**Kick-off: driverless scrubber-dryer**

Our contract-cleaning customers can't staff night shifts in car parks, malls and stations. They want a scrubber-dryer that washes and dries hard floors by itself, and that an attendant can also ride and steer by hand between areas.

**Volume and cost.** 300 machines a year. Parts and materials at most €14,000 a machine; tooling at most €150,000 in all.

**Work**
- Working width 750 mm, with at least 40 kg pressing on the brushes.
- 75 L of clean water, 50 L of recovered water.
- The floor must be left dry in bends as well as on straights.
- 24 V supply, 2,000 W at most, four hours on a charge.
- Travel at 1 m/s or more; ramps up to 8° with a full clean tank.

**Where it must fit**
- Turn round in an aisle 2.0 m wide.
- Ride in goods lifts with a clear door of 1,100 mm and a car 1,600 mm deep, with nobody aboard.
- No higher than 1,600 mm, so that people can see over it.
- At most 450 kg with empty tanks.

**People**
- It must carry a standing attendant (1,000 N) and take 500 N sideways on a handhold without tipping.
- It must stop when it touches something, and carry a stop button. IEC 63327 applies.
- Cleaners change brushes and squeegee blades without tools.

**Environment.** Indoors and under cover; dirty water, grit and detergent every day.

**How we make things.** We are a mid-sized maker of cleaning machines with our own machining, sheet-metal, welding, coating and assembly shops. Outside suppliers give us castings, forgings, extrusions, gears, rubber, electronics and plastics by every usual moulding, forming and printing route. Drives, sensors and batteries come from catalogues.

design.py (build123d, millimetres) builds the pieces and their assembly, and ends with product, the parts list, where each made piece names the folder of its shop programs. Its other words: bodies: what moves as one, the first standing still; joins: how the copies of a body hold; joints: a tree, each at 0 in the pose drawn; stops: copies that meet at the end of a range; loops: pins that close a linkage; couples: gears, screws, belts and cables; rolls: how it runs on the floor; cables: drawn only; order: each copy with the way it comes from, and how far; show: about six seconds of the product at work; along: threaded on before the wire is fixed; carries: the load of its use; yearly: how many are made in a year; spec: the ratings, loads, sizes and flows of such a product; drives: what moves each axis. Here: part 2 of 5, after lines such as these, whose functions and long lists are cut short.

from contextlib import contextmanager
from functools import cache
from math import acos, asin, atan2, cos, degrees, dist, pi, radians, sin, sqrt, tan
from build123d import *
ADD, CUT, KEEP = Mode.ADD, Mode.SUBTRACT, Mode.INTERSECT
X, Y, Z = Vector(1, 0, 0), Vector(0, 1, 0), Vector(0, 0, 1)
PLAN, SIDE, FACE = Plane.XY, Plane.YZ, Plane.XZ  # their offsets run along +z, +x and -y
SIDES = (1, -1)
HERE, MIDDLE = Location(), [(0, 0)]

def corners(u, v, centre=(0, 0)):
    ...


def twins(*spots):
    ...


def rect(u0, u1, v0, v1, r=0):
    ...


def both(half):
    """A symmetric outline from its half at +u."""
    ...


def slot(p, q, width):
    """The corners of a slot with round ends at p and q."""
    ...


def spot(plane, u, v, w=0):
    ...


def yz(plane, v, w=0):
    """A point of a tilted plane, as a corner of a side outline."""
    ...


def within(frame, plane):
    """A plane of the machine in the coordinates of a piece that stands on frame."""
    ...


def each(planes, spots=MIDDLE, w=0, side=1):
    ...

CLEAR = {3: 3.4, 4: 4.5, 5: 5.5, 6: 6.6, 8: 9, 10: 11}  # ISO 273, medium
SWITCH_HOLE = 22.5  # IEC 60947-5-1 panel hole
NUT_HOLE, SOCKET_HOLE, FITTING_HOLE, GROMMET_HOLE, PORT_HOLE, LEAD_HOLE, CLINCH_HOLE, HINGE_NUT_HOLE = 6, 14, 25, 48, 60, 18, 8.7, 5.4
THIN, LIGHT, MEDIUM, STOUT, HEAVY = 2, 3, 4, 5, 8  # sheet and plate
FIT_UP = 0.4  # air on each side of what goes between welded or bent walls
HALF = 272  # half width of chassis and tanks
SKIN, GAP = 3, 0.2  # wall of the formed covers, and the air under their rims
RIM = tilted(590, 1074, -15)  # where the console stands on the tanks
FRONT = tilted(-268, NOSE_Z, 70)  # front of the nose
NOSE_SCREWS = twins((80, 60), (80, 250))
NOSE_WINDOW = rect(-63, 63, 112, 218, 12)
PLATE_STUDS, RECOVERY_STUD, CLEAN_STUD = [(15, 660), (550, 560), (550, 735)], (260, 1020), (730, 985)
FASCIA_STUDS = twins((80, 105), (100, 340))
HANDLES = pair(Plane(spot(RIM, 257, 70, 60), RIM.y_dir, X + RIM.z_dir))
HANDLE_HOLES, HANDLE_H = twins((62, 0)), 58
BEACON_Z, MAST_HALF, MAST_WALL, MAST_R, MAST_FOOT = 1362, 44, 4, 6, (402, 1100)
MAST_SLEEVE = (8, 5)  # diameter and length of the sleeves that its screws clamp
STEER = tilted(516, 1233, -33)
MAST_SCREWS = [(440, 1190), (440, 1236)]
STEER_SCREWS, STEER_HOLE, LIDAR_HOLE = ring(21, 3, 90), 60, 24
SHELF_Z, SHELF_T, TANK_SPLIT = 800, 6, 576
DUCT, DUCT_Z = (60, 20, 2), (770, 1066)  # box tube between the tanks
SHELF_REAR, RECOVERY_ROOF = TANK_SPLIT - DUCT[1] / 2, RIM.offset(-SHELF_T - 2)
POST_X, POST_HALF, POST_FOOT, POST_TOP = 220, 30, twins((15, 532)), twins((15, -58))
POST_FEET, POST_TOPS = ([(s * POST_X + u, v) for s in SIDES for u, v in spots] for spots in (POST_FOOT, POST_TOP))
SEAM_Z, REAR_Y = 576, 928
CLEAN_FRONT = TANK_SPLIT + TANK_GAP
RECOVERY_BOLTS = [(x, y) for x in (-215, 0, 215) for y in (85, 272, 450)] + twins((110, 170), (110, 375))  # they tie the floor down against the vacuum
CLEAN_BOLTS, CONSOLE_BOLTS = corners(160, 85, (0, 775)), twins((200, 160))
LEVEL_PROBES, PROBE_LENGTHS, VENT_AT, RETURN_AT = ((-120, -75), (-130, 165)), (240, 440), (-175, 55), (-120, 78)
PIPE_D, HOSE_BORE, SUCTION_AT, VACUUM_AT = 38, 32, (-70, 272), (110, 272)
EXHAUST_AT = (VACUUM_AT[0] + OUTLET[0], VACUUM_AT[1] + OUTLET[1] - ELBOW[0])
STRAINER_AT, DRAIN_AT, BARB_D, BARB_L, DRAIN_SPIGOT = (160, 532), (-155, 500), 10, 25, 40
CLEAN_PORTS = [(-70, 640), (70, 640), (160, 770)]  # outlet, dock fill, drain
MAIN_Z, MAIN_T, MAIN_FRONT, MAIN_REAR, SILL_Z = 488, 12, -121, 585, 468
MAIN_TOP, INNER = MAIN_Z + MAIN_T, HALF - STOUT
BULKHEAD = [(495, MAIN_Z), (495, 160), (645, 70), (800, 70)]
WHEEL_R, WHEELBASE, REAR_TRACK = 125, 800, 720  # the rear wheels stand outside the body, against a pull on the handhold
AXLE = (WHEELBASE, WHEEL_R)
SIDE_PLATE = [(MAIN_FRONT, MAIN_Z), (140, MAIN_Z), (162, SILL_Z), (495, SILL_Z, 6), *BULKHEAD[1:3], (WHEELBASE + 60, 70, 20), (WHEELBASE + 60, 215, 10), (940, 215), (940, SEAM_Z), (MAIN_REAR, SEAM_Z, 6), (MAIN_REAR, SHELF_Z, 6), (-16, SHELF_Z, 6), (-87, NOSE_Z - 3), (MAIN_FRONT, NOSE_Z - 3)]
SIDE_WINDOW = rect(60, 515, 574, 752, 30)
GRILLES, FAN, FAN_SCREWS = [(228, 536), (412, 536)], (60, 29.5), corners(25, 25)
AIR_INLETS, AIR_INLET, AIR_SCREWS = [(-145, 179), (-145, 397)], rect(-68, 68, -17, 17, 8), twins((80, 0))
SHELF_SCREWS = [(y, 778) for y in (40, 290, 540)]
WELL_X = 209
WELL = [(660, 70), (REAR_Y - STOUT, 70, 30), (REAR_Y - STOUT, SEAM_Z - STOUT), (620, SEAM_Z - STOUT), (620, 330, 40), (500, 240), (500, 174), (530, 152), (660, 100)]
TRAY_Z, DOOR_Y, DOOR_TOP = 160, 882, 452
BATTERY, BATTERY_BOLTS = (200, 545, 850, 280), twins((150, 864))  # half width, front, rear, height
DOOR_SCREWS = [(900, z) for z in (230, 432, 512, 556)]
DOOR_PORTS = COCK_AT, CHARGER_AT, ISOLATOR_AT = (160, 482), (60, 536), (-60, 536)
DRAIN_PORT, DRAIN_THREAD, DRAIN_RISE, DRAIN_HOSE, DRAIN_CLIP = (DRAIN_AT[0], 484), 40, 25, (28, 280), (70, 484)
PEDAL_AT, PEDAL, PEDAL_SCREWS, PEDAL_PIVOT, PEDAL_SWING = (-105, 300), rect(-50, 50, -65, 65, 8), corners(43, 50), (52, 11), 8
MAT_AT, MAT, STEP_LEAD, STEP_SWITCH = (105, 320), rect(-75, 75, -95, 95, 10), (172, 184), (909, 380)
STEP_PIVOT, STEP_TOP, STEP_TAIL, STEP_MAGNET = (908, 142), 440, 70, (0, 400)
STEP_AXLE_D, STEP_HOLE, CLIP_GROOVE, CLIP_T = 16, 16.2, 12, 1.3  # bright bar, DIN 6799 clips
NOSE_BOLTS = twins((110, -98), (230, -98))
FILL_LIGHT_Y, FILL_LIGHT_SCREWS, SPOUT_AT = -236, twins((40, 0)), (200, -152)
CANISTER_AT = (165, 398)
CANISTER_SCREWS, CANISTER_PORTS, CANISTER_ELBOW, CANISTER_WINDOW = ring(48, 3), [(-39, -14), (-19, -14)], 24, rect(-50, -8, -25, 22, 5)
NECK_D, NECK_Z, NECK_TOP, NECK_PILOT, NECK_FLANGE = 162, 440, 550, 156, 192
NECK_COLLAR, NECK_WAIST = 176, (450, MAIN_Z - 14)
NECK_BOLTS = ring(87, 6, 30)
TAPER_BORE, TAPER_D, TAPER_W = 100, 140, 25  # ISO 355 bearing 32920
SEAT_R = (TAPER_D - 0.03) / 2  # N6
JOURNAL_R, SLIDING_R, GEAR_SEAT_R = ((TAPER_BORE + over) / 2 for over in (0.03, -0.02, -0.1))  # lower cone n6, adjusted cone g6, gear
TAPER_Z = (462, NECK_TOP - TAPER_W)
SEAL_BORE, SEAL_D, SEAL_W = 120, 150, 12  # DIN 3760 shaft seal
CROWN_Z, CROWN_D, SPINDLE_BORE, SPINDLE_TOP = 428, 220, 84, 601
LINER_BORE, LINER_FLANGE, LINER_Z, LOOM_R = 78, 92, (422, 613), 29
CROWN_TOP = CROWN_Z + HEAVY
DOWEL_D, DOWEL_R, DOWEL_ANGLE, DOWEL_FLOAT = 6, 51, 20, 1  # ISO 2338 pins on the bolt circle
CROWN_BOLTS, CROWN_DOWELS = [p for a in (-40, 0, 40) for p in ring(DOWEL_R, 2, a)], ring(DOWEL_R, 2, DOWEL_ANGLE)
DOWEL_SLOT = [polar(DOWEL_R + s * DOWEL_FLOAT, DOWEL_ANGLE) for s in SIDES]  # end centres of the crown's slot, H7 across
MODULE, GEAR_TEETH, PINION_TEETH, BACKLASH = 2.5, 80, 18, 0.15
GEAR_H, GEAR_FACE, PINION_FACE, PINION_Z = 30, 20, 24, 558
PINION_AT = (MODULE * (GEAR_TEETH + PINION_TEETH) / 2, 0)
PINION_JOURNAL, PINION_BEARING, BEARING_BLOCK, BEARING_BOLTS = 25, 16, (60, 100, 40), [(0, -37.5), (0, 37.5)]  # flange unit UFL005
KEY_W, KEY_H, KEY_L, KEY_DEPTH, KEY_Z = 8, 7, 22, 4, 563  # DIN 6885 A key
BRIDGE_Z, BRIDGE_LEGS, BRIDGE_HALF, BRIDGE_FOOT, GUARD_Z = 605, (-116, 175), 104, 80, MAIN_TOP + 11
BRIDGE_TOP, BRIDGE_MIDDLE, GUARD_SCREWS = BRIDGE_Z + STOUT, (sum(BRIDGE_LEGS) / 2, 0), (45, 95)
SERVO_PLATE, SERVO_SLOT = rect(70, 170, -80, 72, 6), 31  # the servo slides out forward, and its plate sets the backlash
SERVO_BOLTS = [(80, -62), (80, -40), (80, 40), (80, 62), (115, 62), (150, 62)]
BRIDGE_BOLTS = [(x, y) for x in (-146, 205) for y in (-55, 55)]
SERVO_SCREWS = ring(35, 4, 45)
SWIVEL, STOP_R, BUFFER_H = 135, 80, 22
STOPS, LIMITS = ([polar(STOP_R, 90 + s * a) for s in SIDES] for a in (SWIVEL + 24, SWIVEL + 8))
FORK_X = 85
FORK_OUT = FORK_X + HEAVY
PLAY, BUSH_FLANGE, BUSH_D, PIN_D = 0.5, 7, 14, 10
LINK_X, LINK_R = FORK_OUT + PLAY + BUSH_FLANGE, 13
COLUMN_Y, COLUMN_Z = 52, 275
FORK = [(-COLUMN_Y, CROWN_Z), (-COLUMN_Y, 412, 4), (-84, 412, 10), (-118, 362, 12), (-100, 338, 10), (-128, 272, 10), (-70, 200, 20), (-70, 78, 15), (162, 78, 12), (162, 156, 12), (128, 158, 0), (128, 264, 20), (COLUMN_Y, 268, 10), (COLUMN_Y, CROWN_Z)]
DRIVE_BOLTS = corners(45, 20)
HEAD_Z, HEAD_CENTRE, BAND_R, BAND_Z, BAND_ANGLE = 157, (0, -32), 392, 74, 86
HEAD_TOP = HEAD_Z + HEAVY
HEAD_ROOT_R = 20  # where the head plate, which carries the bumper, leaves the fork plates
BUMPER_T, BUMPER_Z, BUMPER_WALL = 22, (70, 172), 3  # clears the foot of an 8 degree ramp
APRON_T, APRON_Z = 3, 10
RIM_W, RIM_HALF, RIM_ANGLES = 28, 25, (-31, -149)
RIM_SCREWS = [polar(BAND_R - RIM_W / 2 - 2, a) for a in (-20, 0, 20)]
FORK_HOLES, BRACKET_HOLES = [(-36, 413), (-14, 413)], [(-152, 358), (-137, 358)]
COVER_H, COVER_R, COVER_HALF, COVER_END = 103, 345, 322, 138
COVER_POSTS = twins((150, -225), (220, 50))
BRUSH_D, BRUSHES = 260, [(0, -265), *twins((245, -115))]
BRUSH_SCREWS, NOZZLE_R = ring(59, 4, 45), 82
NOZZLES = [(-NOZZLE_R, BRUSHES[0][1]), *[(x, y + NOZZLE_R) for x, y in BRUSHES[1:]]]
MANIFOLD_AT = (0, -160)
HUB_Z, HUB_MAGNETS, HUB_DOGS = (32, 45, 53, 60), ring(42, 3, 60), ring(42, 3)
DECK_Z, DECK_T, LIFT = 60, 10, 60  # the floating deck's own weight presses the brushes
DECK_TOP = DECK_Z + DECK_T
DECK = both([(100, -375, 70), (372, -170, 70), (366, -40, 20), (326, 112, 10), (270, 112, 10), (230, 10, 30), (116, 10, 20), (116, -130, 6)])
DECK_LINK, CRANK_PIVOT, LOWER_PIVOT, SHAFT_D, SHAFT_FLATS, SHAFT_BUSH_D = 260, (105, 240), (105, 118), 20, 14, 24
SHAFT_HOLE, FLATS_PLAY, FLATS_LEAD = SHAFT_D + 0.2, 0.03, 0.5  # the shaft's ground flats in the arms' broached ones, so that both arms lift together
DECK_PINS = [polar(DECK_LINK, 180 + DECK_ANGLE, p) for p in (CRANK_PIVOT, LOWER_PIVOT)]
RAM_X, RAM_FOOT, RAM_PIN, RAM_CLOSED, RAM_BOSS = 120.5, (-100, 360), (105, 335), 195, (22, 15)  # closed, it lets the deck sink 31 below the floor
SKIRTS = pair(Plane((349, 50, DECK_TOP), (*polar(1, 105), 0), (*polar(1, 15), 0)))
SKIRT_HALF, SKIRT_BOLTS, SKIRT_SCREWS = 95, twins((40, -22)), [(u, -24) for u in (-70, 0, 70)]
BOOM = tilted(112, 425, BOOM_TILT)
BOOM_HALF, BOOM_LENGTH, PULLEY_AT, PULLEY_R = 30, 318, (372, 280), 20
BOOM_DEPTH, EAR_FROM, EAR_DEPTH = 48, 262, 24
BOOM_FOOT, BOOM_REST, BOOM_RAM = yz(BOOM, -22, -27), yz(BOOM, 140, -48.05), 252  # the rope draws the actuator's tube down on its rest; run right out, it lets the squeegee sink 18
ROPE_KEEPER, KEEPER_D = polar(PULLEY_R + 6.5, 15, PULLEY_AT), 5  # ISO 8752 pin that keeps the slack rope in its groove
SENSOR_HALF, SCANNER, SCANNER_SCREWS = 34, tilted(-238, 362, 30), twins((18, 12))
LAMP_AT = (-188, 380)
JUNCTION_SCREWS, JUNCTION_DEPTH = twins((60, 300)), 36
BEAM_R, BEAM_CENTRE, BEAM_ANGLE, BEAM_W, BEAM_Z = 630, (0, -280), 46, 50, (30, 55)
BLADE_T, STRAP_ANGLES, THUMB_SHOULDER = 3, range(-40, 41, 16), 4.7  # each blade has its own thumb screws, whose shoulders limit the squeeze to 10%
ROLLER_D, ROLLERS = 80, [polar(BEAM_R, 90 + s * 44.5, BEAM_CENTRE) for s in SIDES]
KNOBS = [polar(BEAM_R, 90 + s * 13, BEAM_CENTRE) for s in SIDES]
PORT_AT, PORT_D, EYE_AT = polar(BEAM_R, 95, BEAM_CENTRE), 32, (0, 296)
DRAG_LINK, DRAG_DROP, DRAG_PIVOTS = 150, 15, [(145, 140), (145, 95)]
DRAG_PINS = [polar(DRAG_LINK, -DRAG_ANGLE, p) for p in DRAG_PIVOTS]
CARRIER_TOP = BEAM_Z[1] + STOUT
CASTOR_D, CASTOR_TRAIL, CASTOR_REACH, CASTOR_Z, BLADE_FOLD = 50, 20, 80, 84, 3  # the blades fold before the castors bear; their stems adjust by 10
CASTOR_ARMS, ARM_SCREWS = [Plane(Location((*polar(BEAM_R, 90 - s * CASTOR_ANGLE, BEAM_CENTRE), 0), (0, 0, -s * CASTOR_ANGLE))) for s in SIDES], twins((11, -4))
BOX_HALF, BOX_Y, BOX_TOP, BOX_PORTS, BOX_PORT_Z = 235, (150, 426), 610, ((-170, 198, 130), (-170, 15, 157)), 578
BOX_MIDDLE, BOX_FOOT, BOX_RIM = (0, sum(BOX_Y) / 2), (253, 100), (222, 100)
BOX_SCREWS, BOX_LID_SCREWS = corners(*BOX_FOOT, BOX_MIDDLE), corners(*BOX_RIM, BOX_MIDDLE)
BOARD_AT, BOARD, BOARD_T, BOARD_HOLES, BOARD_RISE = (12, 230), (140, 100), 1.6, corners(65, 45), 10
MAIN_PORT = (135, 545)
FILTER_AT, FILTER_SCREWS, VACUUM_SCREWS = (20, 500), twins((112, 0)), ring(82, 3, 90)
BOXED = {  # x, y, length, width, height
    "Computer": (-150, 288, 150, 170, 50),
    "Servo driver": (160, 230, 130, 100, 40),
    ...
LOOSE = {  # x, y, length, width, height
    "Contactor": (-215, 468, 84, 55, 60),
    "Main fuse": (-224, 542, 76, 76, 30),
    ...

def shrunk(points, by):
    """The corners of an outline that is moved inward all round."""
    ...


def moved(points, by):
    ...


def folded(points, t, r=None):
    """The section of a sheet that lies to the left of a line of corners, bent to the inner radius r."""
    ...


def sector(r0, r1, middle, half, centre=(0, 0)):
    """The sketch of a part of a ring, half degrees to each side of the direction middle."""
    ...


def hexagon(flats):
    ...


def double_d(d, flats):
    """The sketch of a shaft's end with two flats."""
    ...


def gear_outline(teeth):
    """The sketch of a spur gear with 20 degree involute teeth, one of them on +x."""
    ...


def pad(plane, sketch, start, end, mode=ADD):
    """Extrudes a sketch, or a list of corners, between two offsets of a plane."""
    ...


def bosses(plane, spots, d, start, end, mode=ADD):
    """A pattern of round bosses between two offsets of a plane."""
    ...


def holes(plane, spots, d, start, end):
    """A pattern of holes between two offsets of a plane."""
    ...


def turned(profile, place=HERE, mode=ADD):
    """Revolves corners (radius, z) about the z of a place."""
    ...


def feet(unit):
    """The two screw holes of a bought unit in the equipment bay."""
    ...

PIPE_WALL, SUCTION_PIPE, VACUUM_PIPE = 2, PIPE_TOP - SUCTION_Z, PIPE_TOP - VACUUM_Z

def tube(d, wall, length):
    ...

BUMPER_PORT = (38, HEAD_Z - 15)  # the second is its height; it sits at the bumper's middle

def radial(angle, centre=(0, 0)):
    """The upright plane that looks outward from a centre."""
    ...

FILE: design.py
# ---------------------------------------------------------------- chassis: laser-cut, bent and welded steel


@cache
def make_left_side_plate():
    with BuildPart() as plate:
        pad(PLAN, folded([(HALF, MAIN_FRONT), (HALF, REAR_Y), (WELL_X, REAR_Y)], STOUT, 20), 0, SHELF_Z)
        pad(SIDE, SIDE_PLATE, 0, HALF, KEEP)
        holes(SIDE, [AXLE], 32.3, INNER, HALF)
        pad(SIDE, SIDE_WINDOW, INNER, HALF, CUT)
        holes(SIDE, PLATE_STUDS, SOCKET_HOLE, INNER, HALF)
        holes(SIDE, SHELF_SCREWS, CLEAR[6], INNER, HALF)
        for centre in GRILLES:
            holes(SIDE, moved(FAN_SCREWS, centre), CLEAR[4], INNER, HALF)
            holes(SIDE, [centre], 14, INNER, HALF)
            for r0, r1, half in ((11, 18, 78), (22, 29, 84)):
                for middle in (90, -90):
                    pad(SIDE, sector(r0, r1, middle, half, centre), INNER, HALF, CUT)
    return plate.part


def make_right_side_plate():
    with BuildPart() as plate:
        mirror(make_left_side_plate(), about=SIDE)
    return plate.part


def make_main_plate():
    with BuildPart() as plate:
        pad(PLAN, rect(-INNER, INNER, MAIN_FRONT, MAIN_REAR), 0, MAIN_T)
        holes(PLAN, MIDDLE, NECK_PILOT + 0.8, 0, MAIN_T)
        holes(PLAN, NECK_BOLTS, CLEAR[8], 0, MAIN_T)
        holes(PLAN, NOSE_BOLTS, CLEAR[6], 0, MAIN_T)
        holes(PLAN, [MAIN_PORT], PORT_HOLE, 0, MAIN_T)
        for centre in AIR_INLETS:
            pad(PLAN, moved(AIR_INLET, centre), 0, MAIN_T, CUT)
            holes(PLAN, moved(AIR_SCREWS, centre), 5, 0, MAIN_T)
        holes(PLAN, [EXHAUST_AT], PIPE_D + 2, 0, MAIN_T)
        holes(PLAN, BRIDGE_BOLTS + moved(BEARING_BOLTS, PINION_AT), 8, 0, MAIN_T)
        holes(PLAN, BOX_SCREWS + [p for unit in (BOXED | LOOSE).values() for p in feet(unit)], 5, 0, MAIN_T)
        holes(PLAN, moved(BOARD_HOLES, BOARD_AT), 3, 0, MAIN_T)
    return plate.part


def make_bulkhead():
    front = FACE.offset(-BULKHEAD[0][0])
    with BuildPart() as wall:
        pad(SIDE, folded(BULKHEAD, STOUT), -INNER, INNER)
        pad(PLAN, both([(INNER, 400), (INNER, WELL[0][0] - 1), (WELL_X, WELL[0][0] - 1), (WELL_X, WHEELBASE)]), 0, MAIN_Z, KEEP)
        holes(front, moved(CANISTER_SCREWS, CANISTER_AT), CLEAR[6], -STOUT, 0)
        pad(front, moved(CANISTER_WINDOW, CANISTER_AT), -STOUT, 0, CUT)
    return wall.part


def make_well_plate():
    with BuildPart() as plate:
        pad(SIDE, WELL, 0, HEAVY)
        holes(SIDE, [AXLE], 20.3, 0, HEAVY)
        holes(SIDE, [STEP_PIVOT], STEP_HOLE, 0, HEAVY)
        holes(SIDE, DOOR_SCREWS, 5, 0, HEAVY)
        holes(SIDE, [STEP_SWITCH], 12, 0, HEAVY)
    return plate.part


def make_battery_tray():
    with BuildPart() as plate:
        pad(PLAN, rect(-WELL_X, WELL_X, 530, DOOR_Y - 2), 0, HEAVY)
        holes(PLAN, BATTERY_BOLTS, 8, 0, HEAVY)
    return plate.part


def make_rear_shelf():
    with BuildPart() as plate:
        pad(PLAN, both([(INNER, CLEAN_FRONT + 10), (INNER, REAR_Y - STOUT, 21)]), 0, STOUT)
        holes(PLAN, CLEAN_BOLTS, CLEAR[8], 0, STOUT)
        holes(PLAN, CLEAN_PORTS, 36, 0, STOUT)
    return plate.part


def make_tank_shelf():
    through, half = (SHELF_Z - SHELF_T, SHELF_Z), INNER - FIT_UP
    with BuildPart() as shelf:
        pad(FACE, folded(both([(half, 760), (half, SHELF_Z)]), SHELF_T), 0, -SHELF_REAR)
        holes(SIDE, SHELF_SCREWS, 5, -INNER, INNER)
        holes(PLAN, RECOVERY_BOLTS, CLEAR[8], *through)
        holes(PLAN, [STRAINER_AT], 36, *through)
        holes(PLAN, [DRAIN_AT], PORT_HOLE, *through)
        holes(PLAN, POST_FEET, 6, *through)
        holes(PLAN, [SUCTION_AT, VACUUM_AT], GROMMET_HOLE + 8, *through)
        holes(PLAN, moved(VACUUM_SCREWS, VACUUM_AT) + moved(FILTER_SCREWS, FILTER_AT), 5, *through)
    return shelf.part


def make_cable_duct():
    """Takes the console's cables up between the tanks; the full clean tank leans on it."""
    w, h, wall = DUCT
    section = rect(-w / 2, w / 2, -h / 2, h / 2, 2 * wall)
    with BuildPart() as duct:
        pad(PLAN, section, 0, DUCT_Z[1] - DUCT_Z[0])
        pad(PLAN, shrunk(section, wall), 0, DUCT_Z[1] - DUCT_Z[0], CUT)
    return duct.part


def make_console_post():
    """Carries the console frame from the tank shelf, clear of the recovery tank's roof."""
    back, foot = SHELF_REAR + 2 * SHELF_T, SHELF_Z - 2 * SHELF_T
    with BuildPart() as post:
        pad(SIDE, folded([(back - 60, foot), (back, foot), yz(RIM, (back - RIM.origin.Y) / RIM.y_dir.Y), yz(RIM, -73)], SHELF_T), -POST_HALF, POST_HALF)
        holes(PLAN, POST_FOOT, CLEAR[6], foot, foot + SHELF_T)
        holes(RIM, POST_TOP, 6, -SHELF_T - 1, 1)
    return post.part


NOSE_FLOOR = yz(FRONT, 6, -SKIN)


def make_nose_frame():
    """Closes the nose from below and backs its front wall."""
    floor = NOSE_FLOOR[1]
    with BuildPart() as frame:
        pad(SIDE, folded([yz(FRONT, 300, -SKIN), NOSE_FLOOR, (MAIN_FRONT, floor), (MAIN_FRONT, MAIN_TOP), (-86, MAIN_TOP)], LIGHT), -255, 255)
        pad(PLAN, both([(98, -280), (98, -250), (120, -250), (255, -133), (255, 0)]), MAIN_TOP, floor + 10, KEEP)
        pad(FRONT, both([(98, 14), (98, 300, 10)]), -SKIN - LIGHT, -SKIN)
        pad(FRONT, NOSE_WINDOW, -8, 0, CUT)
        holes(FRONT, NOSE_SCREWS, CLINCH_HOLE, -8, 0)
        holes(FRONT, FASCIA_STUDS[:2], SOCKET_HOLE + 4, -8, 0)
        holes(PLAN, NOSE_BOLTS, CLINCH_HOLE, MAIN_TOP, MAIN_TOP + LIGHT)
        pad(PLAN, moved(rect(-10, 10, -10, 10, 5), NECK_BOLTS[4]), MAIN_TOP, MAIN_TOP + LIGHT, CUT)
        holes(PLAN, moved(FILL_LIGHT_SCREWS + MIDDLE, (0, FILL_LIGHT_Y)), CLEAR[4], floor, floor + LIGHT)
        holes(PLAN, [SPOUT_AT], SWITCH_HOLE, floor, floor + LIGHT)
    return frame.part


DOOR_PLANE = FACE.offset(-DOOR_Y)


def rear_channel(low, high):
    pad(PLAN, folded(both([(FIT_UP - WELL_X, 912), (FIT_UP - WELL_X, DOOR_Y)]), THIN), low, high)
    holes(SIDE, [p for p in DOOR_SCREWS if low < p[1] < high], CLEAR[5], -WELL_X, WELL_X)


def make_battery_door():
    with BuildPart() as door:
        rear_channel(175, DOOR_TOP)
        holes(DOOR_PLANE, [STEP_MAGNET], CLEAR[6], -THIN, 0)
        for centre in twins((WELL_X, STEP_SWITCH[1])):
            pad(DOOR_PLANE, moved(rect(-14, 14, -12, 12, 4), centre), DOOR_Y - REAR_Y, 0, CUT)
        for z in range(220, 341, 24):
            pad(DOOR_PLANE, slot((-25, z), (155, z), 7), -THIN, 0, CUT)
        pad(DOOR_PLANE, moved(shrunk(PEDAL, -6), PEDAL_AT), -THIN, 0, CUT)
        pad(DOOR_PLANE, moved(slot((0, 0), (0, -20), 20), STEP_LEAD), -THIN, 0, CUT)
    return door.part


def make_service_panel():
    """Carries the drains, the charging socket and the isolator, and stays on when the battery slides out."""
    with BuildPart() as panel:
        rear_channel(DOOR_TOP + 2, SEAM_Z - 8)
        holes(DOOR_PLANE, DOOR_PORTS, SWITCH_HOLE, -THIN, 0)
        holes(DOOR_PLANE, [DRAIN_PORT], DRAIN_THREAD + 0.5, -THIN, 0)
        holes(DOOR_PLANE, [DRAIN_CLIP], CLEAR[4], -THIN, 0)
    return panel.part


STEP_HALF, TREAD_Y = WELL_X - PLAY - BUSH_FLANGE, STEP_PIVOT[0] - (TRAY_Z - STEP_PIVOT[1])
TREAD = FACE.offset(-TREAD_Y)


def make_step():
    """Folded down, its tail bears under the battery tray; folded up, it leans past its pivot on a magnet."""
    with BuildPart() as step:
        pad(PLAN, folded(both([(-STEP_HALF, REAR_Y), (-STEP_HALF, TREAD_Y)]), MEDIUM), STEP_PIVOT[1] - STEP_TAIL, STEP_TOP)
        holes(SIDE, [STEP_PIVOT], STEP_HOLE, -WELL_X, WELL_X)
        holes(TREAD, [PEDAL_AT, MAT_AT, *[(-12, z) for z in range(220, 341, 60)]], 22, -MEDIUM, 0)
        holes(TREAD, [STEP_LEAD], LEAD_HOLE, -MEDIUM, 0)
        holes(TREAD, moved(PEDAL_SCREWS, PEDAL_AT), 4, -MEDIUM, 0)
    return step.part


STEP_AXLE_END, CLIP_X, CLIP_SLOT = WELL_X + HEAVY + 1, STEP_HALF - MEDIUM - 2.2, CLIP_T + 0.1
STEP_AXLE = [(0, -STEP_AXLE_END), *[(STEP_AXLE_D / 2 - c, s * (STEP_AXLE_END - 1 + c)) for s, c in ((-1, 1), (-1, 0), (1, 0), (1, 1))], (0, STEP_AXLE_END)]


def make_step_axle():
    with BuildPart() as axle:
        turned(STEP_AXLE)
        for s in SIDES:
            turned(rect(CLIP_GROOVE / 2, STEP_AXLE_D, s * CLIP_X, s * (CLIP_X + CLIP_SLOT)), mode=CUT)
    return axle.part


AXLE_COLLAR, AXLE_R = REAR_TRACK / 2 - 29 - WELL_X - HEAVY, 12.505  # 29 is half a tread; the collar also bears in the side plate
AXLE_END = AXLE_COLLAR + 47.5
STUB_AXLE = [(0, -36), (8, -36), (10, -34), (10, 0), (16, 0), (16, AXLE_COLLAR), (AXLE_R, AXLE_COLLAR), (AXLE_R, AXLE_END - 1), (11.5, AXLE_END), (0, AXLE_END)]  # 25 k6 for two bearings 6205


def make_stub_axle():
    with BuildPart() as axle:
        turned(STUB_AXLE)
        holes(PLAN, MIDDLE, 8, AXLE_END - 20, AXLE_END)
    return axle.part


WHEEL_SPACER = (32, 3, 18)


def make_wheel_spacer():
    return tube(*WHEEL_SPACER)


def make_console_frame():
    """Stands on the two posts and steadies the clean tank; its wings take the handles' screws."""
    wing = within(RIM, HANDLES[0].offset(-SKIN)).origin
    section = both([(-240, wing.X + wing.Z - 240), (-281, wing.X + wing.Z - 281), (-281, 0)])
    with BuildPart() as frame:
        pad(FACE, folded(section, STOUT), 10, -150)
        pad(PLAN, rect(-262, 262, -182, 195, 15), 0, STOUT)
        holes(PLAN, CONSOLE_BOLTS, CLEAR[8], 0, STOUT)
        holes(PLAN, POST_TOPS, CLEAR[6], 0, STOUT)
        holes(PLAN, LEVEL_PROBES, 40, 0, STOUT)
        for window in (rect(-80, 80, -30, 150, 20), rect(-196, -100, -30, 98, 12)):
            pad(PLAN, window, 0, STOUT, CUT)
        for handle in HANDLES:
            holes(within(RIM, handle), HANDLE_HOLES, CLINCH_HOLE, -SKIN - STOUT - 1, 0)
    return frame.part


MAST_CHEEK_X, STEER_WEB, STEER_HALF = MAST_HALF - MAST_SLEEVE[1] - STOUT, -MAST_WALL - 1 - HEAVY, 32


def make_mast_cheek():
    top = STEER_WEB + HEAVY - 2
    with BuildPart() as cheek:
        pad(SIDE, [yz(RIM, -170, STOUT), yz(RIM, -42, STOUT), yz(STEER, 46, top - 8), yz(STEER, 38, top), yz(STEER, -34, top), (462, 1250), (426, 1250, 8)], 0, STOUT)
        holes(SIDE, MAST_SCREWS, 5, 0, STOUT)
    return cheek.part


def make_steering_plate():
    with BuildPart() as plate:
        pad(PLAN, rect(-MAST_CHEEK_X, MAST_CHEEK_X, -STEER_HALF, STEER_HALF), 0, HEAVY)
        holes(PLAN, MIDDLE, 22.6, 0, HEAVY)
        holes(PLAN, STEER_SCREWS, CLEAR[5], 0, HEAVY)
    return plate.part


def make_box_base():
    front, rear = BOX_Y
    with BuildPart() as base:
        pad(SIDE, folded([(front, BOX_TOP - 0.3), (front, MAIN_TOP), (rear, MAIN_TOP), (rear, BOX_TOP - 0.3)], THIN), -BOX_HALF, BOX_HALF)
        pad(FACE, both([(BOX_HALF - 0.5, MAIN_TOP), (BOX_HALF - 0.5, BOX_TOP - 0.3, 3)]), 0, -500, KEEP)
        for y, ports in zip(BOX_Y, BOX_PORTS):
            holes(FACE, [(x, BOX_PORT_Z) for x in ports], GROMMET_HOLE, -y - THIN, -y + THIN)
        holes(PLAN, [p for unit in BOXED.values() for p in feet(unit)], CLEAR[5], MAIN_TOP, MAIN_TOP + THIN)
        holes(PLAN, moved(BOARD_HOLES, BOARD_AT), CLEAR[3], MAIN_TOP, MAIN_TOP + THIN)
        for centre in AIR_INLETS:
            pad(PLAN, moved(AIR_INLET, centre), MAIN_TOP, MAIN_TOP + THIN, CUT)
    return base.part


def make_box_side():
    half = (BOX_Y[1] - BOX_Y[0]) / 2
    with BuildPart() as side:
        pad(FACE, folded([(-262, MAIN_TOP), (-BOX_HALF, MAIN_TOP), (-BOX_HALF, BOX_TOP), (-213, BOX_TOP)], THIN), -half, half)
        for (x, y), d, z in ((BOX_FOOT, CLEAR[5], MAIN_TOP), (BOX_RIM, NUT_HOLE, BOX_TOP)):
            holes(PLAN, [(-x, y), (-x, -y)], d, z, z + THIN)
        holes(SIDE, moved(GRILLES[:1], (-BOX_MIDDLE[1], 0)), FAN[0] - 6, -HALF, 0)
    return side.part


def make_left_box_side():
    with BuildPart() as side:
        mirror(make_box_side(), about=SIDE)
    return side.part


def make_box_cover():
    """Slides out through either side plate's window."""
    with BuildPart() as cover:
        pad(PLAN, rect(-BOX_HALF, BOX_HALF, *BOX_Y, 4), 0, THIN)
        holes(PLAN, BOX_LID_SCREWS, CLEAR[4], 0, THIN)
    return cover.part


def make_control_board():
    with BuildPart() as board:
        pad(PLAN, rect(-BOARD[0] / 2, BOARD[0] / 2, -BOARD[1] / 2, BOARD[1] / 2), 0, BOARD_T)
        holes(PLAN, BOARD_HOLES, 3.2, 0, BOARD_T)
    return board.part


# ---------------------------------------------------------------- swivel

NECK_BLANK = [
    (SEAL_D / 2 + 1, NECK_Z), (NECK_COLLAR / 2 - 1, NECK_Z), (NECK_COLLAR / 2, NECK_Z + 1), (NECK_COLLAR / 2, NECK_WAIST[1]), (NECK_FLANGE / 2, NECK_WAIST[1]), (NECK_FLANGE / 2, MAIN_Z),
    (NECK_PILOT / 2, MAIN_Z), (NECK_PILOT / 2, NECK_TOP - 1), (NECK_PILOT / 2 - 1, NECK_TOP), (SEAT_R + 1, NECK_TOP), (SEAT_R, NECK_TOP - 1),
    (SEAT_R, TAPER_Z[1]), (66, TAPER_Z[1]), (66, TAPER_Z[0] + TAPER_W), (SEAT_R, TAPER_Z[0] + TAPER_W),
    (SEAT_R, NECK_Z + SEAL_W + 1), (SEAT_R + 1, NECK_Z + SEAL_W), (SEAL_D / 2, NECK_Z + SEAL_W), (SEAL_D / 2, NECK_Z + 1),
]


def make_neck():
    with BuildPart() as neck:
        turned(NECK_BLANK)
        turned(rect(NECK_D / 2, NECK_COLLAR / 2, *NECK_WAIST), mode=CUT)
        holes(PLAN, NECK_BOLTS, 8, NECK_WAIST[1], MAIN_Z)
    return neck.part


JOURNAL_TOP = TAPER_Z[0] + TAPER_W + 1
SPINDLE = [
    (SPINDLE_BORE / 2 + 1, CROWN_TOP), (SEAL_BORE / 2 - 1.5, CROWN_TOP), (SEAL_BORE / 2, CROWN_TOP + 3), (SEAL_BORE / 2, TAPER_Z[0] - 4), (SEAL_BORE / 2 - 4, TAPER_Z[0]), (JOURNAL_R, TAPER_Z[0]),
    (JOURNAL_R, JOURNAL_TOP), (SLIDING_R, JOURNAL_TOP), (SLIDING_R, NECK_TOP - 2), (GEAR_SEAT_R, NECK_TOP - 1), (GEAR_SEAT_R, SPINDLE_TOP - 1.5), (GEAR_SEAT_R - 1.5, SPINDLE_TOP),
    (SPINDLE_BORE / 2 + 1, SPINDLE_TOP), (SPINDLE_BORE / 2, SPINDLE_TOP - 1), (SPINDLE_BORE / 2, CROWN_TOP + 1),
]  # thread M100 x 2 for a DIN 981 nut KM20
LINER = [
    (LINER_BORE / 2 + 1.5, LINER_Z[0]), (SPINDLE_BORE / 2 - 0.4, LINER_Z[0]), (SPINDLE_BORE / 2 - 0.4, SPINDLE_TOP - 44), (SPINDLE_BORE / 2 + 0.045, SPINDLE_TOP - 42), (SPINDLE_BORE / 2 + 0.045, SPINDLE_TOP),
    (LINER_FLANGE / 2, SPINDLE_TOP), (LINER_FLANGE / 2, LINER_Z[1]), (LINER_BORE / 2 + 4, LINER_Z[1]), (LINER_BORE / 2 + 1.5, LINER_Z[1] - 3), (LINER_BORE / 2, LINER_Z[1] - 10), (LINER_BORE / 2, LINER_Z[0] + 6),
]
KEY = slot((0, (KEY_W - KEY_L) / 2), (0, (KEY_L - KEY_W) / 2), KEY_W)


def make_spindle():
    with BuildPart() as spindle:
        turned(SPINDLE)
        pad(SIDE, moved(KEY, (0, KEY_Z)), TAPER_BORE / 2 - KEY_DEPTH, TAPER_BORE, CUT)
        holes(PLAN, CROWN_BOLTS, 8, CROWN_TOP, CROWN_TOP + 18)
        holes(PLAN, CROWN_DOWELS, DOWEL_D, CROWN_TOP, CROWN_TOP + 10)
    return spindle.part


def make_spindle_liner():
    """Keeps the hoses and cables off the steel of spindle, crown and bridge; both mouths are flared."""
    return round_piece(LINER)


def broken(r0, r1, z0, z1, c=0.5):
    """The profile of a ring with all four edges chamfered."""
    return [(r0 + c, z0), (r1 - c, z0), (r1, z0 + c), (r1, z1 - c), (r1 - c, z1), (r0 + c, z1), (r0, z1 - c), (r0, z0 + c)]


GEAR_R = MODULE * (GEAR_TEETH / 2 + 1)
GEAR_BLANK = [(TAPER_BORE / 2 + 1, 0), (58, 0), (58, GEAR_H - GEAR_FACE), (GEAR_R, GEAR_H - GEAR_FACE), (GEAR_R, GEAR_H), (TAPER_BORE / 2 + 1, GEAR_H), (TAPER_BORE / 2, GEAR_H - 1), (TAPER_BORE / 2, 1)]
GEAR_KEYWAY, PINION_KEYWAY, HUB_KEYWAY = (KEY_W, TAPER_BORE / 2 + 3.3), (5, 10.3), (6, 12.8)  # DIN 6885: width, and depth from the axis
PINION_R = MODULE * (PINION_TEETH / 2 + 1)
PINION_HUB, BLOCK_TOP = 16, MAIN_TOP + BEARING_BLOCK[2]
PINION_SHOULDER, PINION_HUB_R = BLOCK_TOP + PINION_BEARING - PINION_Z, (PINION_JOURNAL - 0.02) / 2  # h7 in the flange unit, whose set screws lock it
PINION_BLANK = [
    (8.5, -PINION_HUB), (PINION_HUB_R - 0.7, -PINION_HUB), (PINION_HUB_R, 0.7 - PINION_HUB), (PINION_HUB_R, PINION_SHOULDER), (16, PINION_SHOULDER), (16, 0),
    (PINION_R, 0), (PINION_R, PINION_FACE), (8.5, PINION_FACE), (8, PINION_FACE - 0.5), (8, 0.5 - PINION_HUB),
]


def keyway(width, depth):
    return rect(0, depth, -width / 2, width / 2)


def make_swivel_gear():
    with BuildPart() as gear:
        turned(GEAR_BLANK)
        pad(PLAN, keyway(*GEAR_KEYWAY), 0, GEAR_H, CUT)
        holes(PLAN, [(0, STOP_R)], 10, 0, GEAR_H)
        pad(PLAN, gear_outline(GEAR_TEETH), -1, GEAR_H + 1, KEEP)
    return gear.part


def make_pinion():
    with BuildPart() as pinion:
        turned(PINION_BLANK)
        pad(PLAN, gear_outline(PINION_TEETH), -PINION_HUB, PINION_FACE, KEEP)
        pad(PLAN, keyway(*PINION_KEYWAY), -PINION_HUB, PINION_FACE, CUT)
    return pinion.part


def make_bearing_block():
    """Carries the pinion's outer bearing from the main plate."""
    w, length, h = BEARING_BLOCK
    with BuildPart() as block:
        pad(PLAN, rect(-w / 2, w / 2, -length / 2, length / 2), 0, h)
        holes(PLAN, BEARING_BOLTS, CLEAR[8], 0, h)
    return block.part


def make_servo_bridge():
    right, left = BRIDGE_LEGS
    through = (BRIDGE_Z, BRIDGE_TOP)
    with BuildPart() as bridge:
        pad(FACE, folded([(right - 45, MAIN_TOP), (right, MAIN_TOP), (right, BRIDGE_Z), (left, BRIDGE_Z), (left, MAIN_TOP), (left + 45, MAIN_TOP)], STOUT), -BRIDGE_HALF, BRIDGE_HALF)
        for s in SIDES:
            pad(SIDE, rect(s * BRIDGE_FOOT, s * BRIDGE_HALF, MAIN_TOP, GUARD_Z), -HALF, HALF, CUT)
        holes(PLAN, BRIDGE_BOLTS, CLEAR[8], MAIN_TOP, MAIN_TOP + STOUT)
        holes(PLAN, MIDDLE, LINER_FLANGE + 6, *through)
        pad(PLAN, moved(rect(-SERVO_SLOT, SERVO_SLOT, -2 * BRIDGE_HALF, SERVO_SLOT, 5), PINION_AT), *through, CUT)
        holes(PLAN, SERVO_BOLTS + corners(*GUARD_SCREWS, BRIDGE_MIDDLE), 5, *through)
        holes(PLAN, STOPS, 10.2, *through)
        holes(PLAN, LIMITS, 12, *through)
    return bridge.part


def make_servo_plate():
    with BuildPart() as plate:
        pad(PLAN, SERVO_PLATE, 0, STOUT)
        holes(PLAN, [PINION_AT], 50.6, 0, STOUT)
        holes(PLAN, moved(SERVO_SCREWS, PINION_AT), CLEAR[5], 0, STOUT)
        holes(PLAN, SERVO_BOLTS, CLEAR[6], 0, STOUT)
    return plate.part


def make_gear_guard():
    half = (BRIDGE_LEGS[1] - BRIDGE_LEGS[0]) / 2 + STOUT
    with BuildPart() as guard:
        pad(SIDE, folded([(BRIDGE_HALF - 20, BRIDGE_TOP), (BRIDGE_HALF + THIN, BRIDGE_TOP), (BRIDGE_HALF + THIN, MAIN_TOP + 8)], THIN), -half, half)
        holes(PLAN, twins(GUARD_SCREWS), CLEAR[5], BRIDGE_TOP, BRIDGE_TOP + THIN)
    return guard.part


# ---------------------------------------------------------------- head frame


def crown_blank():
    with BuildPart() as crown:
        bosses(PLAN, MIDDLE, CROWN_D, 0, HEAVY)
        holes(PLAN, MIDDLE, SPINDLE_BORE, 0, HEAVY)
        holes(PLAN, CROWN_BOLTS, CLEAR[8], 0, HEAVY)
        holes(PLAN, CROWN_DOWELS[1:], DOWEL_D, 0, HEAVY)
    return crown.part


def make_crown():
    """One dowel locates it in a reamed hole; the other clocks it in a radial slot, which takes up the scatter of their distance."""
    with BuildPart() as crown:
        add(crown_blank())
        pad(PLAN, slot(*DOWEL_SLOT, DOWEL_D), 0, HEAVY, CUT)
    return crown.part

def make_fork_plate():
    with BuildPart() as plate:
        pad(SIDE, FORK, 0, HEAVY)
        holes(SIDE, moved(DRIVE_BOLTS, (0, WHEEL_R)), CLEAR[10], 0, HEAVY)
        holes(SIDE, [CRANK_PIVOT], SHAFT_BUSH_D, 0, HEAVY)
        holes(SIDE, [LOWER_PIVOT, *DRAG_PIVOTS], 8, 0, HEAVY)
        holes(SIDE, FORK_HOLES, CLEAR[4], 0, HEAVY)  # for the harness ties
        holes(SIDE, [RAM_FOOT], CLEAR[8], 0, HEAVY)  # locates the boss for welding
    return plate.part


def make_actuator_boss():
    return round_piece(rect(4, RAM_BOSS[0] / 2, 0, RAM_BOSS[1]))


def make_front_web():
    with BuildPart() as web:
        pad(FACE, rect(-FORK_X, FORK_X, COLUMN_Z, CROWN_Z), 0, STOUT)
        holes(FACE, [(0, 385)], 36, 0, STOUT)
        pad(FACE, slot((-24, 304), (24, 304), 36), 0, STOUT, CUT)
        holes(FACE, JUNCTION_SCREWS, 5, 0, STOUT)
    return web.part


def make_rear_web():
    with BuildPart() as web:
        pad(FACE, rect(-FORK_X, FORK_X, 374, CROWN_Z), 0, STOUT)
    return web.part


BAND_RIMS = [Location((*HEAD_CENTRE, HEAD_TOP), (0, 0, a)) for a in RIM_ANGLES]


def make_head_plate():
    with BuildPart() as plate:
        bosses(PLAN, [HEAD_CENTRE], 2 * (BAND_R - FIT_UP), 0, HEAVY)
        pad(PLAN, both([(420, -450), (420, -58), (COVER_HALF + 2, -58, 10), (COVER_HALF + 2, COVER_END + 2, 132)]), 0, HEAVY, KEEP)
        pad(PLAN, both([(120, -178, 8), (120, -72, HEAD_ROOT_R), (FORK_OUT, -72), (FORK_OUT, 200)]), 0, HEAVY, CUT)
        holes(PLAN, BRUSHES, 112, 0, HEAVY)
        holes(PLAN, NOZZLES, 30, 0, HEAVY)
        holes(PLAN, COVER_POSTS, CLEAR[6], 0, HEAVY)
        holes(PLAN, [tuple(p.position)[:2] for p in each(BAND_RIMS, RIM_SCREWS)], 6, 0, HEAVY)
    return plate.part


BUMPER_ANGLES = [-90 + s * BAND_ANGLE / 2 for s in SIDES]


def make_bumper_band():
    with BuildPart() as band:
        pad(PLAN, sector(BAND_R, BAND_R + LIGHT, -90, BAND_ANGLE), BAND_Z, HEAD_TOP + 2 * STOUT)
        for angle in BUMPER_ANGLES:
            holes(radial(angle), [(0, BUMPER_PORT[1])], 13, BAND_R - 2, BAND_R + 5)
    return band.part


def make_apron():
    """Keeps toes off the brushes; its slits let it bend at the foot of a ramp."""
    r = BAND_R + LIGHT
    with BuildPart() as apron:
        pad(PLAN, sector(r + 0.1, r + APRON_T, -90, BAND_ANGLE), APRON_Z, BUMPER_Z[1])
        for angle in range(-170, -9, 10):
            pad(radial(angle), rect(-0.5, 0.5, APRON_Z - 1, BAND_Z - 2), r - 2, r + APRON_T + 2, CUT)
        for angle in BUMPER_ANGLES:
            holes(radial(angle), [(0, BUMPER_PORT[1])], 13, r - 2, r + APRON_T + 2)
    return apron.part


def make_band_rim():
    """Hangs the bumper on the head plate; without its thumb screws the bumper comes off and bares the brushes."""
    with BuildPart() as rim:
        pad(PLAN, sector(BAND_R - RIM_W, BAND_R, 0, RIM_HALF), 0, STOUT)
        holes(PLAN, RIM_SCREWS, CLEAR[8], 0, STOUT)
    return rim.part


def make_boom():
    """The trailing arm: it holds the squeegee's actuator and rope pulley."""
    lobe = [yz(BOOM, 124, -BOOM_DEPTH), (*yz(BOOM, 130, -59), 6), (*yz(BOOM, 150, -59), 6), yz(BOOM, 156, -BOOM_DEPTH)]
    cheek = [(COLUMN_Y, 378), yz(BOOM, 0, -BOOM_DEPTH), *lobe, yz(BOOM, EAR_FROM, -BOOM_DEPTH), yz(BOOM, EAR_FROM, -EAR_DEPTH), yz(BOOM, BOOM_LENGTH, -EAR_DEPTH), yz(BOOM, BOOM_LENGTH, 1), yz(BOOM, 0, 1), yz(BOOM, 0, -8), (COLUMN_Y, 424)]
    with BuildPart() as boom:
        pad(Plane(BOOM.origin, X, -BOOM.y_dir), folded(both([(BOOM_HALF, -150), (BOOM_HALF, 0)]), LIGHT), -400, 100)
        pad(SIDE, cheek, -BOOM_HALF, BOOM_HALF, KEEP)
        holes(SIDE, [BOOM_FOOT, BOOM_REST], PIN_D + 0.2, -BOOM_HALF, BOOM_HALF)
    return boom.part


def make_boom_ear():
    with BuildPart() as ear:
        pad(SIDE, [yz(BOOM, EAR_FROM, -EAR_DEPTH), (*yz(BOOM, EAR_FROM, -BOOM_DEPTH), 0), (344, 252, 24), (416, 252, 5), yz(BOOM, BOOM_LENGTH, -EAR_DEPTH)], 0, LIGHT)
        holes(SIDE, [PULLEY_AT], PIN_D + 0.2, 0, LIGHT)
        holes(SIDE, [ROPE_KEEPER], KEEPER_D, 0, LIGHT)
    return ear.part


def make_sensor_bracket():
    cheek = [(-COLUMN_Y, 330), (-COLUMN_Y, 416), (-229, 416, 10), (-290, 362, 8), (-280, 350), (-280, 330)]
    with BuildPart() as bracket:
        pad(FACE, folded(both([(-SENSOR_HALF, 430), (-SENSOR_HALF, 340)]), LIGHT), 0, 300)
        pad(SIDE, cheek, -SENSOR_HALF, SENSOR_HALF, KEEP)
        holes(SIDE, [yz(SCANNER, *p) for p in SCANNER_SCREWS] + BRACKET_HOLES, CLEAR[4], -SENSOR_HALF, SENSOR_HALF)
        holes(SIDE, [LAMP_AT], CLEAR[8], -SENSOR_HALF, SENSOR_HALF)
        pad(SIDE, rect(-150, -95, 375, 405, 6), -SENSOR_HALF, SENSOR_HALF, CUT)
    return bracket.part


# ---------------------------------------------------------------- brush deck and its lift


def skirt_bolts():
    return [tuple(spot(skirt, u, 0, w))[:2] for skirt in SKIRTS for u, w in SKIRT_BOLTS]


def make_deck_plate():
    with BuildPart() as deck:
        pad(PLAN, DECK, 0, DECK_T)
        holes(PLAN, BRUSHES, 50.3, 0, DECK_T)
        holes(PLAN, [p for centre in BRUSHES for p in moved(BRUSH_SCREWS, centre)], 6, 0, DECK_T)
        holes(PLAN, [*NOZZLES, MANIFOLD_AT], 8, 0, DECK_T)
        holes(PLAN, COVER_POSTS[:2], 20, 0, DECK_T)
        holes(PLAN, skirt_bolts(), 5, 0, DECK_T)
    return deck.part


def make_deck_lug():
    y, top = DECK_PINS[0]
    with BuildPart() as lug:
        pad(SIDE, [(y - 60, DECK_TOP), (y + 18, DECK_TOP), (y + 18, top + 16, 16), (y - 18, top + 16, 16), (y - 18, DECK_TOP + 26, 8), (y - 60, DECK_TOP + 10)], 0, HEAVY)
        holes(SIDE, DECK_PINS, 8, 0, HEAVY)
    return lug.part


def link(length):
    with BuildPart() as bar:
        pad(PLAN, slot((0, 0), (length, 0), 2 * LINK_R), 0, HEAVY)
        holes(PLAN, [(0, 0), (length, 0)], BUSH_D, 0, HEAVY)
    return bar.part


def make_deck_link():
    return link(DECK_LINK)


def make_drag_link():
    return link(DRAG_LINK)


ARM_END, CRANK_END = moved([DECK_PINS[0], RAM_PIN], [-v for v in CRANK_PIVOT])


def lift_arm(flats):
    with BuildPart() as arm:
        pad(PLAN, slot((0, 0), ARM_END, 2 * LINK_R + 4), 0, HEAVY)
        bosses(PLAN, MIDDLE, 44, 0, HEAVY)
        holes(PLAN, [ARM_END], BUSH_D, 0, HEAVY)
        pad(PLAN, double_d(SHAFT_HOLE, flats), 0, HEAVY, CUT)
    return arm.part


def lift_crank(flats):
    """A lift arm with an upright for the actuator."""
    with BuildPart() as crank:
        add(lift_arm(flats))
        pad(PLAN, [(-40, 6), (19, 11), (14, CRANK_END[1] + 15, 13), (-14, CRANK_END[1] + 15, 13)], 0, HEAVY)
        pad(PLAN, double_d(SHAFT_HOLE, flats), 0, HEAVY, CUT)
        holes(PLAN, [CRANK_END], 8, 0, HEAVY)
    return crank.part


def make_lift_arm():
    return lift_arm(SHAFT_FLATS)


def make_lift_crank():
    return lift_crank(SHAFT_FLATS)


SHAFT_END, SHAFT_FLAT = LINK_X + HEAVY - PLAY, (SHAFT_FLATS - FLATS_PLAY) / 2
FLAT_CUT = [(SHAFT_D, LINK_X), (SHAFT_FLAT, LINK_X), (SHAFT_FLAT, SHAFT_END - FLATS_LEAD), (SHAFT_FLAT - FLATS_LEAD, SHAFT_END), (SHAFT_D, SHAFT_END)]
CROSS_SHAFT = [(0, -SHAFT_END), *broken(0, SHAFT_D / 2, -SHAFT_END, SHAFT_END)[1:5], (0, SHAFT_END)]


def make_cross_shaft():
    with BuildPart() as shaft:
        turned(CROSS_SHAFT)
        for s in SIDES:
            holes(PLAN, MIDDLE, 8, s * (SHAFT_END - 20), s * SHAFT_END)
            for side in SIDES:
                pad(SIDE, [(side * y, s * z) for y, z in FLAT_CUT], -SHAFT_D, SHAFT_D, CUT)
    return shaft.part


def bush_profile(bore, d):
    r, end = bore / 2 + 0.08, BUSH_FLANGE + HEAVY
    return [(r, 0), (d / 2 + 4, 0), (d / 2 + 4, BUSH_FLANGE), (d / 2 + 0.04, BUSH_FLANGE), (d / 2 + 0.04, end - 0.5), (d / 2 - 0.3, end), (r, end)]


PIVOT_BUSH, SHAFT_BUSH = bush_profile(PIN_D, BUSH_D), bush_profile(SHAFT_D, SHAFT_BUSH_D)  # 0.08 tight in a reamed seat, which takes half of the bore's play
PULLEY = [(5.05, -26.5), (10, -26.5), (10, -6), (PULLEY_R + 3, -6), (PULLEY_R + 3, -2), (PULLEY_R - 1.5, -2), (PULLEY_R - 1.5, 2), (PULLEY_R + 3, 2), (PULLEY_R + 3, 6), (10, 6), (10, 26.5), (5.05, 26.5)]
BRUSH_HUB = [(10.5, HUB_Z[0]), (20, HUB_Z[0]), (22, HUB_Z[0] + 2), (22, HUB_Z[1]), (57, HUB_Z[1]), (57, HUB_Z[2]), (22, HUB_Z[2]), (22, HUB_Z[3]), (10.5, HUB_Z[3]), (10, HUB_Z[3] - 0.5), (10, HUB_Z[0] + 0.5)]


def round_piece(profile):
    with BuildPart() as piece:
        turned(profile)
    return piece.part


def make_pivot_bush():
    return round_piece(PIVOT_BUSH)


def make_shaft_bush():
    return round_piece(SHAFT_BUSH)


def make_pulley():
    return round_piece(PULLEY)


def make_brush_hub():
    with BuildPart() as hub:
        turned(BRUSH_HUB)
        pad(PLAN, keyway(*HUB_KEYWAY), HUB_Z[0], HUB_Z[3], CUT)
        holes(PLAN, HUB_MAGNETS, 20.1, *HUB_Z[1:3])
        holes(PLAN, HUB_DOGS, 8, *HUB_Z[1:3])
    return hub.part


def make_skirt_holder():
    with BuildPart() as holder:
        pad(SIDE, folded([(-36, 0), (0, 0), (0, -36)], THIN), -SKIRT_HALF, SKIRT_HALF)
        holes(FACE, SKIRT_BOLTS, CLEAR[5], -THIN, 0)
        holes(PLAN, SKIRT_SCREWS, CLEAR[4], 0, THIN)
    return holder.part


SKIRT = both([(SKIRT_HALF, 1 - DECK_TOP, 12), (SKIRT_HALF, -8, 3)])


def make_skirt():
    with BuildPart() as skirt:
        pad(PLAN, SKIRT, 0, BLADE_T)
        holes(PLAN, SKIRT_SCREWS, CLEAR[4], 0, BLADE_T)
    return skirt.part


def make_skirt_strap():
    with BuildPart() as strap:
        pad(PLAN, rect(-SKIRT_HALF, SKIRT_HALF, -35, -13, 4), 0, THIN)
        holes(PLAN, SKIRT_SCREWS, CLEAR[4], 0, THIN)
    return strap.part


# ---------------------------------------------------------------- squeegee

STRAP_Z = sum(BEAM_Z) / 2
BEAM_FRONT, BEAM_REAR = BEAM_R - BEAM_W / 2, BEAM_R + BEAM_W / 2
STRAP_SEATS = [radial(90 + a, BEAM_CENTRE) for a in STRAP_ANGLES]
THUMB_DEPTH = 14


def strap_holes(d, start=BEAM_FRONT - 10, end=BEAM_REAR + 10):
    for plane in STRAP_SEATS:
        holes(plane, [(0, STRAP_Z)], d, start, end)


def make_squeegee_beam():
    with BuildPart() as beam:
        pad(PLAN, sector(BEAM_FRONT, BEAM_REAR, 90, BEAM_ANGLE, BEAM_CENTRE), *BEAM_Z)
        holes(PLAN, [PORT_AT], PORT_D, *BEAM_Z)
        holes(PLAN, ROLLERS + KNOBS, 8, *BEAM_Z)
        for arm in CASTOR_ARMS:
            holes(arm, ARM_SCREWS, 6, *BEAM_Z)
        strap_holes(6, end=BEAM_FRONT + THUMB_DEPTH)
        strap_holes(6, start=BEAM_REAR - THUMB_DEPTH)
    return beam.part


def strip(r, t, low, notches=()):
    with BuildPart() as piece:
        pad(PLAN, sector(r, r + t, 90, BEAM_ANGLE, BEAM_CENTRE), low, BEAM_Z[1] - 1)
        strap_holes(CLEAR[8])
        for angle in notches:
            pad(radial(90 + angle, BEAM_CENTRE), rect(-4, 4, -1, 10), r - 2, r + t + 2, CUT)
    return piece.part


def make_front_blade():
    """Its notches let the water in between the blades."""
    return strip(BEAM_FRONT - BLADE_T, BLADE_T, 0, range(-35, 36, 10))


def make_rear_blade():
    return strip(BEAM_REAR, BLADE_T, 0)


TIP_BLOCK, TIP_T = rect(0.2 - BEAM_W / 2, BEAM_W / 2 - 0.2, 3, BEAM_Z[0], 1), 10


def make_tip_block():
    """Closes the end of the channel between the blades, so that the air comes in over the floor."""
    with BuildPart() as block:
        pad(PLAN, TIP_BLOCK, 0, TIP_T)
    return block.part


def make_front_strap():
    return strip(BEAM_FRONT - BLADE_T - THIN, THIN, BEAM_Z[0])


def make_rear_strap():
    return strip(BEAM_REAR + BLADE_T, THIN, BEAM_Z[0])


def make_squeegee_carrier():
    """The knobs clamp in slots that open to the rear: a tip that snags pulls the beam off at some 200 N."""
    with BuildPart() as carrier:
        pad(PLAN, both([(90, 275, 10), (170, 312, 10), (170, 352, 10), (100, 378, 30)]), 0, STOUT)
        holes(PLAN, [PORT_AT], PORT_D, 0, STOUT)
        for x, y in KNOBS:
            pad(PLAN, slot((x, y), (x, y + BEAM_W), CLEAR[8]), 0, STOUT, CUT)
        holes(PLAN, [EYE_AT], CLEAR[6], 0, STOUT)
    return carrier.part


def make_squeegee_lug():
    y, top = DRAG_PINS[0]
    with BuildPart() as lug:
        pad(SIDE, [(y - 15, CARRIER_TOP), (y + 70, CARRIER_TOP), (y + 70, CARRIER_TOP + 12, 5), (y + 30, 86, 15), (y + 15, top + 15, 14), (y - 15, top + 15, 14)], 0, HEAVY)
        holes(SIDE, DRAG_PINS, 8, 0, HEAVY)
    return lug.part


def make_castor_arm():
    top = BEAM_Z[1]
    with BuildPart() as arm:
        pad(SIDE, folded([(-22, top), (26, top), (26, CASTOR_Z), (CASTOR_REACH + 16, CASTOR_Z)], MEDIUM, STOUT), -22, 22)
        holes(PLAN, ARM_SCREWS, CLEAR[6], top, top + MEDIUM)
        holes(PLAN, [(0, CASTOR_REACH)], CLEAR[10], CASTOR_Z, CASTOR_Z + MEDIUM)
    return arm.part


SPIGOT_H = 40


def make_hose_spigot():
    return tube(PIPE_D, PIPE_WALL, SPIGOT_H)


# ---------------------------------------------------------------- bought: fasteners and bearings

CAP_HEADS = {3: (5.5, 2.5), 5: (8.5, 4), 6: (10, 5), 8: (13, 6), 10: (16, 8)}  # ISO 4762: head, key
SHOULDER_THREAD = 13  # ISO 7379, shoulder 10
BUTTON_HEADS = {4: (7.6, 2.5), 5: (9.5, 3), 6: (10.5, 4), 8: (14, 5), 10: (17.5, 6)}  # ISO 7380: head, key


def make_cap_screw(d, length):
    head, key = CAP_HEADS[d]
    with BuildPart() as screw:
        turned([(0, -length), (d / 2, -length), (d / 2, 0), (head / 2, 0), (head / 2, d), (0, d)])
        pad(PLAN, hexagon(key), 0.45 * d, d, CUT)
    return screw.part


def make_button_screw(d, length):
    head, key = BUTTON_HEADS[d]
    with BuildPart() as screw:
        turned([(0, -length), (d / 2, -length), (d / 2, 0), (head / 2, 0), (head / 2, 0.1 * d), (0.4 * head, 0.35 * d), (0.22 * head, 0.55 * d), (0, 0.55 * d)])
        pad(PLAN, hexagon(key), 0.2 * d, d, CUT)
    return screw.part


def make_shoulder_screw(length):
    with BuildPart() as screw:
        turned([(0, -length - SHOULDER_THREAD), (4, -length - SHOULDER_THREAD), (4, -length), (PIN_D / 2, -length), (PIN_D / 2, 0), (8, 0), (8, 7), (0, 7)])
        pad(PLAN, hexagon(5), 3, 7, CUT)
    return screw.part


def make_nut(d, flats, height, collar=0):
    with BuildPart() as nut:
        pad(PLAN, hexagon(flats), 0, height)
        bosses(PLAN, MIDDLE, 0.88 * flats, 0, height + collar)
        holes(PLAN, MIDDLE, d, 0, height + collar)
    return nut.part


def make_ring(bore, d, width):
    return round_piece(broken(bore / 2, d / 2, 0, width, 0.3))
